**Product**
A fixed 1U shelf for 10-inch network cabinets.

**Who needs it and why**
Installers in small offices and homes have routers, small switches, mini computers and power supplies with no rack ears. They need somewhere in the cabinet to stand them.

**Goals**
- Carry 25 kg, spread evenly, without reaching into the unit below.
- Take equipment with a base up to 185 x 130 mm and a height up to 35 mm, within one unit.
- Keep ports and cables reachable from front and rear.
- Let air reach the underside of fanless equipment.
- One person fits or removes it from the front with a hand screwdriver, with the neighbouring units in place.

**Must fit**
- Front rails only; many cabinets have no rear rails.
- Panel width 254 mm nominal. Clear opening between rails at least 222.25 mm.
- Unit height 44.45 mm, with holes 6.35, 22.23 and 38.1 mm above its lower boundary (IEC 60297 pattern).
- Rail holes 236.5 mm apart across, varying by up to 3 mm either way between cabinets. They are M6 tapped or 9.5 mm square for cage nuts.
- No more than 170 mm deep behind the rails, to leave room for cables.

**Constraints**
- Shelf mass up to 0.6 kg; it ships in bulk cartons.
- Dry indoor use, light grey (RAL 7035) to match cabinets.
- Earthed through the cabinet, with no separate lead.
- No sharp corners where hands hold it.

**Business**
- 20,000 a year.
- A cheap catalogue accessory; cost matters greatly.
- The maker is a general sheet-metal and enclosure firm with cutting, punching, pressing, folding, welding and painting. It has the usual outside suppliers for machining, mouldings, extrusions, plating and fasteners.

The designer's answer:

**What the load does**

The brief asks for 25 kg, or 245 N. With only front rails to hold it, the shelf is a cantilever. The centre of the floor lies 75 mm behind the rail faces, so the rails take 245 N x 75 mm = 18.4 N m.

That moment presses the top of each fixing flange against its rail and pulls the bottom away. The lower screws hold the pull. With the pressure centred about 28 mm above them, each takes 18.4 N m / 28 mm / 2 = 330 N.

The second load case is sag. The unit below may be full, so the loaded floor has to stay above the boundary.

**Floor low, walls up**

Equipment 35 mm high leaves 9.45 mm of the unit for structure. One layout puts the floor on top of shallow walls turned down. Each wall carries about 8.6 N m near the front. A 1.5 mm wall 9.45 mm deep, taken alone, would see 8.6 N m / 22 mm³, about 390 MPa, before any stress raiser. That is over the yield of S355 steel.

Walls turned up beside the equipment can use almost the whole unit. Above the corner relief they are 35.15 mm high. At 25 kg each carries 122.5 N x 70.5 mm = 8.6 N m, which gives 28 MPa. I take this layout. The floor's top is then 5.5 mm above the lower edges of the ears and leaves 38.5 mm for equipment.

**One sheet, no joints**

The ears that meet the rails could be separate angles welded to a tray. That means 40,000 extra pieces a year, and weld heat would disturb the hole pattern. Instead, each ear is folded outward from the front end of its wall. The shelf is one sheet with four folds.

The walls are 214 mm apart over their outer faces, which leaves 4.1 mm a side in the narrowest opening. Inside they are 211 mm apart, with 206 mm of flat floor between the folds.

**How thick the floor must be**

The floor spans from wall to wall. As a simply supported strip, 1.5 mm thick and 147 mm deep, it sags 5wL⁴/384EI = 3.5 mm at 25 kg. That takes the walls as free to turn and ignores the vents. The ears hold the front ends of the walls upright, so I expect about 2.7 mm, to be tested.

The ears are 43.65 mm high, centred in the 44.45 mm unit. The floor's underside is 4 mm above their lower edges and so 4.4 mm above the boundary. At 2.5 mm above the edges, a coated floor hanging 0.4 mm low on its screws would reach about 0.25 mm into the next unit. Sag goes with the cube of thickness: 1.2 mm sheet would drop about 5 mm and go into the next unit even from 4 mm. Sheet of 2.0 mm would bring the shelf to about 0.66 kg, over the mass limit. So it is 1.5 mm, which by the floor's sag alone clears the boundary even when the shelf hangs low.

Lips along the front and rear edges would stiffen thinner sheet. Turned up, they stand in front of ports and cables. Turned down, they have only 4.4 mm of room, and the fold alone takes 2.5 mm of it. The 1.9 mm left is too little for the sag of thinner sheet. Both edges stay plain.

Aluminium would need about 2.2 mm for the same sag. It would halve the mass, but steel already meets the limit and costs far less per kilogram. I choose S355 over mild steel for its yield strength, which the front corners need.

**Air through the floor**

Twelve round-ended slots, 30 x 6.5 mm, stand in three rows of four at 40 mm pitch, slanted at 45 degrees. They open about 7% of the floor. A line from front to rear through three slots loses 28 mm of its 147 mm. With the full mid-span moment of 6.46 N m at 25 kg, the nominal stress there is 6 x 6460 / (119 x 1.5²) = 145 MPa, against a yield of 355 MPa. The peak at the slots' ends is still to be worked out.

**The corner beside the lower screw**

Three things meet at each front corner: the floor's fold, the ear's fold and the pull of the lower screw. Without a relief the sheet could not fold both ways there.

The relief leaves 7.5 mm between the floor's corner and the ear's lower end. It runs 2 mm behind the ear's fold, so its R2 root lies in the wall, clear of that fold. It also rises 0.5 mm above the floor's fold. The ear's heel is rounded to 1.5 mm.

The higher the floor, the higher the relief, and the further the screw's pull lies off the end of the ear's fold. I take that fold as a straight strip of height b, with the pull a distance e from its middle. Its peak then goes with (1 + 6e/b)/b. With b = 35.15 mm and e = 20.1 mm, that is 11% more than with a floor 1.5 mm lower, where b = 36.65 mm and e = 19.4 mm. For the lower floor I estimate elastic peaks of 430 MPa at the relief and 570 MPa at the washer's rim, so here they are about 480 and 630 MPa. This is a rough scaling, which the load test must check, but both are over the yield.

**Holes that forgive the cabinet**

The four holes are 11 x 7 mm with the long axis level, on 236.5 x 31.75 mm. They use the outer two holes of the unit. After coating, an M6 screw can move about 2.4 mm each way across. A cabinet 3 mm out takes 1.5 mm of that on each side, and the rest covers scatter in the folds. Each hole starts 3.25 mm from the ear's fold, over twice the sheet's thickness, so folding does not distort it.

**A strap over the equipment**

The floor's front and rear edges are open. With friction alone, equipment could slide off and fall on someone. A bought hook-and-loop strap, 450 x 20 mm, holds it down. Each wall has two level slots, 24 x 3 mm, one above the other at mid-depth. Each end of the strap goes out through the lower slot, back in through the upper one and folds over onto the strap. Its loop and its two hook ends are therefore on the same face.

The strap is at most 1.5 mm thick, and 3 mm where doubled, so equipment 35 mm high takes 38 mm of the 38.5 mm. Outside the walls it leaves 2.6 mm a side in the narrowest opening.

The slots start 6.5 mm above the floor's fold, over four times the sheet's thickness. At 25 kg each wall carries 3.05 N m at their front ends. The 18 mm of wall above the slots, taken alone, would see 37 MPa there.

**Made in a die**

At 20,000 a year a progressive die should pay for itself over cutting and folding each shelf separately. The die works from coil:

- It pierces the slots and notches, with all four mounting holes in one stroke so that their pattern holds.
- It folds the ears, then the walls, and parts the shelf from the strip.

This asks for one thickness throughout, rounded notch corners and an inside radius of 2.5 mm at every fold, which S355 needs at this gauge. The ears' outer corners are R2.5.

The shelf is then deburred, degreased, phosphated and powder coated in RAL 7035, hung by an ear hole.

**Bought fixings and earthing**

Each shelf comes with the strap, four M6 x 16 pan-head screws, four cage nuts and four washers. The lower screws get plain 12 mm washers to spread their pull. The upper ones get toothed washers (DIN 6798 A), which cut through the powder and earth the shelf to the cabinet.

At 2.5 kN of clamping each and a friction of 0.15, the screws hold 1.5 kN, six times the rated load.

**Fitting it**

1. Clip cage nuts into the top and bottom holes of the unit on both rails, unless these are tapped.
2. Strap the equipment to the shelf, outside the cabinet.
3. Slide the tray in until the ears meet the rails.
4. Start the lower screws, then the upper ones.
5. Centre the shelf in its unit, level it and tighten all four.

Equipment that fits is light enough to hold meanwhile: the largest, 185 x 130 x 35 mm, would weigh 6.6 kg even as solid steel.

Removal is the reverse, straight out to the front. Equipment is changed with the shelf out.

**Check against the brief**

- 25 kg without entering the unit below: not shown yet. Centred in its unit, the coated floor should clear the boundary by about 1.65 mm, counting its own sag alone. Hanging 0.4 mm low on its screws, it keeps about 1.25 mm, or 0.45 mm if the sag is the full 3.5 mm of a floor on free walls. The vents' effect and the rear edge's drop as the ears give must be added, and the floor or ears stiffened if the total is too much; load tests must confirm it.
- Strength at 25 kg: missed by the estimate, 480 and 630 MPa against a yield of 355 MPa; the front corners must change, then be tested.
- Equipment base 185 x 130 mm: met, 205 x 147 mm flat, measured between the front reliefs.
- Equipment height 35 mm: met, 38.5 mm, or 35.5 mm under the doubled strap.
- Front and rear access: met, both open.
- Air to the underside: slots provided; cooling to be tested.
- Fitting from the front by one person: met, four screws, and 43.65 mm ears in the 44.45 mm between neighbours.
- Front rails only: met, only the ears are held.
- Panel width 254 mm nominal: met, 254 mm bare and about 0.2 mm more when coated.
- Opening 222.25 mm: met, 214 mm bare and 217 mm with the strap.
- Unit height 44.45 mm: met, 43.65 mm bare, if the ears are centred in the unit before tightening.
- Rail hole pattern and its variation: met, 1.5 mm a side needed and about 2.4 mm given.
- Depth 170 mm behind the rails: met, 148.5 mm.
- Mass 0.6 kg: met, 0.496 kg coated. Packing in bulk cartons is still to be planned.
- Colour and dry indoor use: met, RAL 7035 powder over phosphate.
- Earthing through the cabinet: to be tested.
- No sharp corners: ear corners are rounded; deburred edges to be checked on first samples.
- Low cost: not costed; die, steel, coating and bought parts must be priced before release.

**Weak spots, all open but the weight**

- At 25 kg I estimate an elastic peak of about 480 MPa at the relief and 630 MPa at the washer's rim. Both spots yield at the first full load, and the load test has to show that the lasting set is slight. A hard sideways push on a loaded shelf makes the relief worse. Before that test the corner needs a larger relief radius and, under each lower screw head, a plate reaching nearer the fold, with the peaks worked out afresh.
- A load on four close-set feet sags more than a spread one, and at 25 kg can still reach into the next unit. Either the floor must be stiffened or the buyer asked whether a "spread loads only" marking will do.
- The shelf is about half as heavy again as one of 1.0 mm sheet. That is the price of the load.
- Only the strap and friction keep equipment from sliding off the open edges, and it could fall on someone. Before release, tests must show that the strap holds against a tug on the cables.

design.py (build123d, millimetres) builds the pieces and their assembly, and ends with product, the parts list, where each made piece names the folder of its shop programs. Its other words: bodies: what moves as one, the first standing still; order: each copy with the way it comes from, and how far; stands: false if it is held, hung or bolted down; mounted: what a wall, door or bench holds; part_of: the larger machine; carries: the load of its use; yearly: how many are made in a year; spec: the ratings, loads, sizes and flows of such a product; tools: tool points with their payload.

FILE: design.py
"""10-inch 1U cantilever shelf: one folded steel sheet, screwed to the front rails by its ears."""
from build123d import *


# 10-inch rack; heights as in IEC 60297
UNIT = 44.45
WIDTH = 254
HEIGHT = UNIT - 0.8
RAIL_HOLES_X = 236.5
RAIL_HOLES_Z = 31.75

# Sheet: the rated load pulls 330 N on each lower screw and bends the floor by 2.7 mm, at 150 MPa.
# Two spots pass yield, the relief (about 480 MPa elastic) and the washer's rim (630); a load test must show the set.
RATED_KG = 25
T = 1.5                     # thicker than the 1 mm that would sag 9 mm, into the next unit
BEND_R = 2.5                # inside all four folds: the least that S355 takes at this gauge
FOLD = BEND_R + T           # outside radius

# Tray: passes the 222.25 opening between the rails
DEPTH = 150
TRAY_WIDTH = 214
FLOOR_DEPTH = 147
FLOOR_Z = 4                 # underside of the floor, above the ears' lower edges: room for its sag, even hung low
CORNER_R = 1

# Ears, with oblong holes for M6 rack screws
EAR_CORNER_R = 2.5
EAR_HEEL_R = 1.5
HOLE_LENGTH, HOLE_WIDTH = 11, 7

# Relief under each ear's fold; it runs on behind the fold, so that its round end lies in the wall
NOTCH_WIDTH = 3             # from the wall to the ear's lower end
NOTCH_R = 2                 # a roomy root, for the lower screw's pull
NOTCH_PAST = 0.5            # beyond the floor's fold on either side

# Vents, centred on the floor
VENT_LENGTH, VENT_WIDTH = 30, 6.5
VENT_ANGLE = 45
VENT_PITCH = 40
VENT_COLUMNS, VENT_ROWS = 4, 3

# Two slots in each wall for a 20 mm strap, which goes out by the lower one and back in by the upper
STRAP_SLOT_LENGTH, STRAP_SLOT_WIDTH = 24, 3
STRAP_SLOT_PITCH = 8
STRAP_Z = 20                # midway between the two

WALL_X = TRAY_WIDTH / 2             # outer face of a wall
FLOOR_X = WALL_X - FOLD             # where the floor leaves its fold
EAR_X = WALL_X + BEND_R             # where an ear leaves its fold
HEEL_X = WALL_X + NOTCH_WIDTH
WALL_Z = FLOOR_Z + FOLD             # where a wall leaves its fold
NOTCH_X = FLOOR_X - NOTCH_PAST
NOTCH_Y = FOLD + NOTCH_R
NOTCH_Z = WALL_Z + NOTCH_PAST
FRONT_Y = DEPTH - FLOOR_DEPTH
MIDDLE_Y = (FRONT_Y + DEPTH) / 2


def make_shelf():
    """Origin: midway between the ears' front faces, level with their lower edges."""
    with BuildPart() as shelf:
        # Right half of the floor, and its wall
        with BuildSketch(Plane.XZ.offset(-FOLD)) as section:
            with Locations((0, FLOOR_Z)):
                Rectangle(WALL_X, HEIGHT - FLOOR_Z, align=Align.MIN)
            with Locations((0, FLOOR_Z + T)):
                Rectangle(WALL_X - T, HEIGHT, align=Align.MIN, mode=Mode.SUBTRACT)
            fillet(section.vertices().sort_by_distance((WALL_X, FLOOR_Z))[0], FOLD)
            fillet(section.vertices().sort_by_distance((WALL_X - T, FLOOR_Z + T))[0], BEND_R)
        extrude(amount=FOLD - DEPTH)
        across = shelf.edges().filter_by(Axis.X)
        fillet(across.sort_by_distance((WALL_X, DEPTH, HEIGHT))[0], CORNER_R)

        # Fold from the wall to the ear
        with BuildSketch():
            with Locations((EAR_X, FOLD)):
                Circle(FOLD)
                Circle(BEND_R, mode=Mode.SUBTRACT)
                Rectangle(FOLD, FOLD, align=Align.MAX, mode=Mode.INTERSECT)
        extrude(amount=HEIGHT)

        # Ear: its rear face bears on the rail of the 10-inch rack
        with BuildSketch(Plane.XZ) as ear:
            with Locations((EAR_X, 0)):
                Rectangle(WIDTH / 2 - EAR_X, HEIGHT, align=Align.MIN)
            fillet(ear.vertices().group_by(Axis.X)[-1], EAR_CORNER_R)
            with Locations((RAIL_HOLES_X / 2, HEIGHT / 2)), GridLocations(0, RAIL_HOLES_Z, 1, 2):
                SlotOverall(HOLE_LENGTH, HOLE_WIDTH, mode=Mode.SUBTRACT)
        extrude(amount=-T)

        # Relief, the ear's heel on one side of it and the floor's front edge on the other
        with BuildPart(mode=Mode.SUBTRACT) as notch:
            with Locations(((NOTCH_X + HEEL_X) / 2, 0, 0)):
                Box(HEEL_X - NOTCH_X, 2 * NOTCH_Y, 2 * NOTCH_Z)
            fillet(notch.edges(), NOTCH_R)
        fillet(shelf.edges().filter_by(Axis.Y).sort_by_distance((HEEL_X, 0, 0))[0], EAR_HEEL_R)
        with BuildSketch(Plane.XY.offset(FLOOR_Z)) as front:
            with Locations((0, FRONT_Y)):
                Rectangle(NOTCH_X, FOLD, align=Align.MIN)
            fillet(front.vertices().sort_by_distance((NOTCH_X, FRONT_Y))[0], CORNER_R)
        extrude(amount=T)

        mirror(about=Plane.YZ)

        # Vents
        with BuildSketch(Plane.XY.offset(FLOOR_Z)):
            with Locations((0, MIDDLE_Y)), GridLocations(VENT_PITCH, VENT_PITCH, VENT_COLUMNS, VENT_ROWS):
                SlotOverall(VENT_LENGTH, VENT_WIDTH, rotation=VENT_ANGLE)
        extrude(amount=T, mode=Mode.SUBTRACT)

        # Strap slots, through both walls
        with BuildSketch(Plane.YZ):
            with Locations((MIDDLE_Y, STRAP_Z)), GridLocations(0, STRAP_SLOT_PITCH, 1, 2):
                SlotOverall(STRAP_SLOT_LENGTH, STRAP_SLOT_WIDTH)
        extrude(amount=WALL_X, both=True, mode=Mode.SUBTRACT)
    return shelf.part


if __name__ == "__main__":
    shelf = make_shelf()
    assembly = Compound(children=[
        Location((0, 0, 0)) * shelf,  # Shelf-1
    ])

product = {
    "name": "10-inch 1U fixed rack shelf",
    "yearly": 20000,
    # The paint is RAL 7035 powder
    "pieces": {"Shelf": {"folder": "shelf", "material": "structural steel S355", "finish": "#d7dad7 paint"}},
    "bodies": {"frame": ["Shelf-1"]},
    "order": [{"put": ["Shelf-1"]}],
    "stands": False,
    # Only the ears are held, by four M6 screws in cage nuts. The lower two take 12 mm steel washers; the upper two
    # take toothed ones (DIN 6798 A), which cut through the coat and earth the shelf. None is drawn,
    # nor is the bought strap that goes through the wall slots and over the equipment
    "mounted": ["Shelf-1"],
    "part_of": "10-inch network cabinet",
    "carries": [{"on": ["Shelf-1"], "newtons": round(RATED_KG * 9.81)}],  # spread over the floor
    "spec": {
        "size": [WIDTH, DEPTH, HEIGHT],
        "grams": 496,  # with 10 g of powder
        "rated_kg": RATED_KG,
        "mates": [["Shelf-1", f"holes {RAIL_HOLES_X} x {RAIL_HOLES_Z}"]],
        # The four rack screws are undone first, and are not captive
        "swap": {"pull": [0, -1, 0], "grip": "Shelf-1", "tools": True},
    },
}
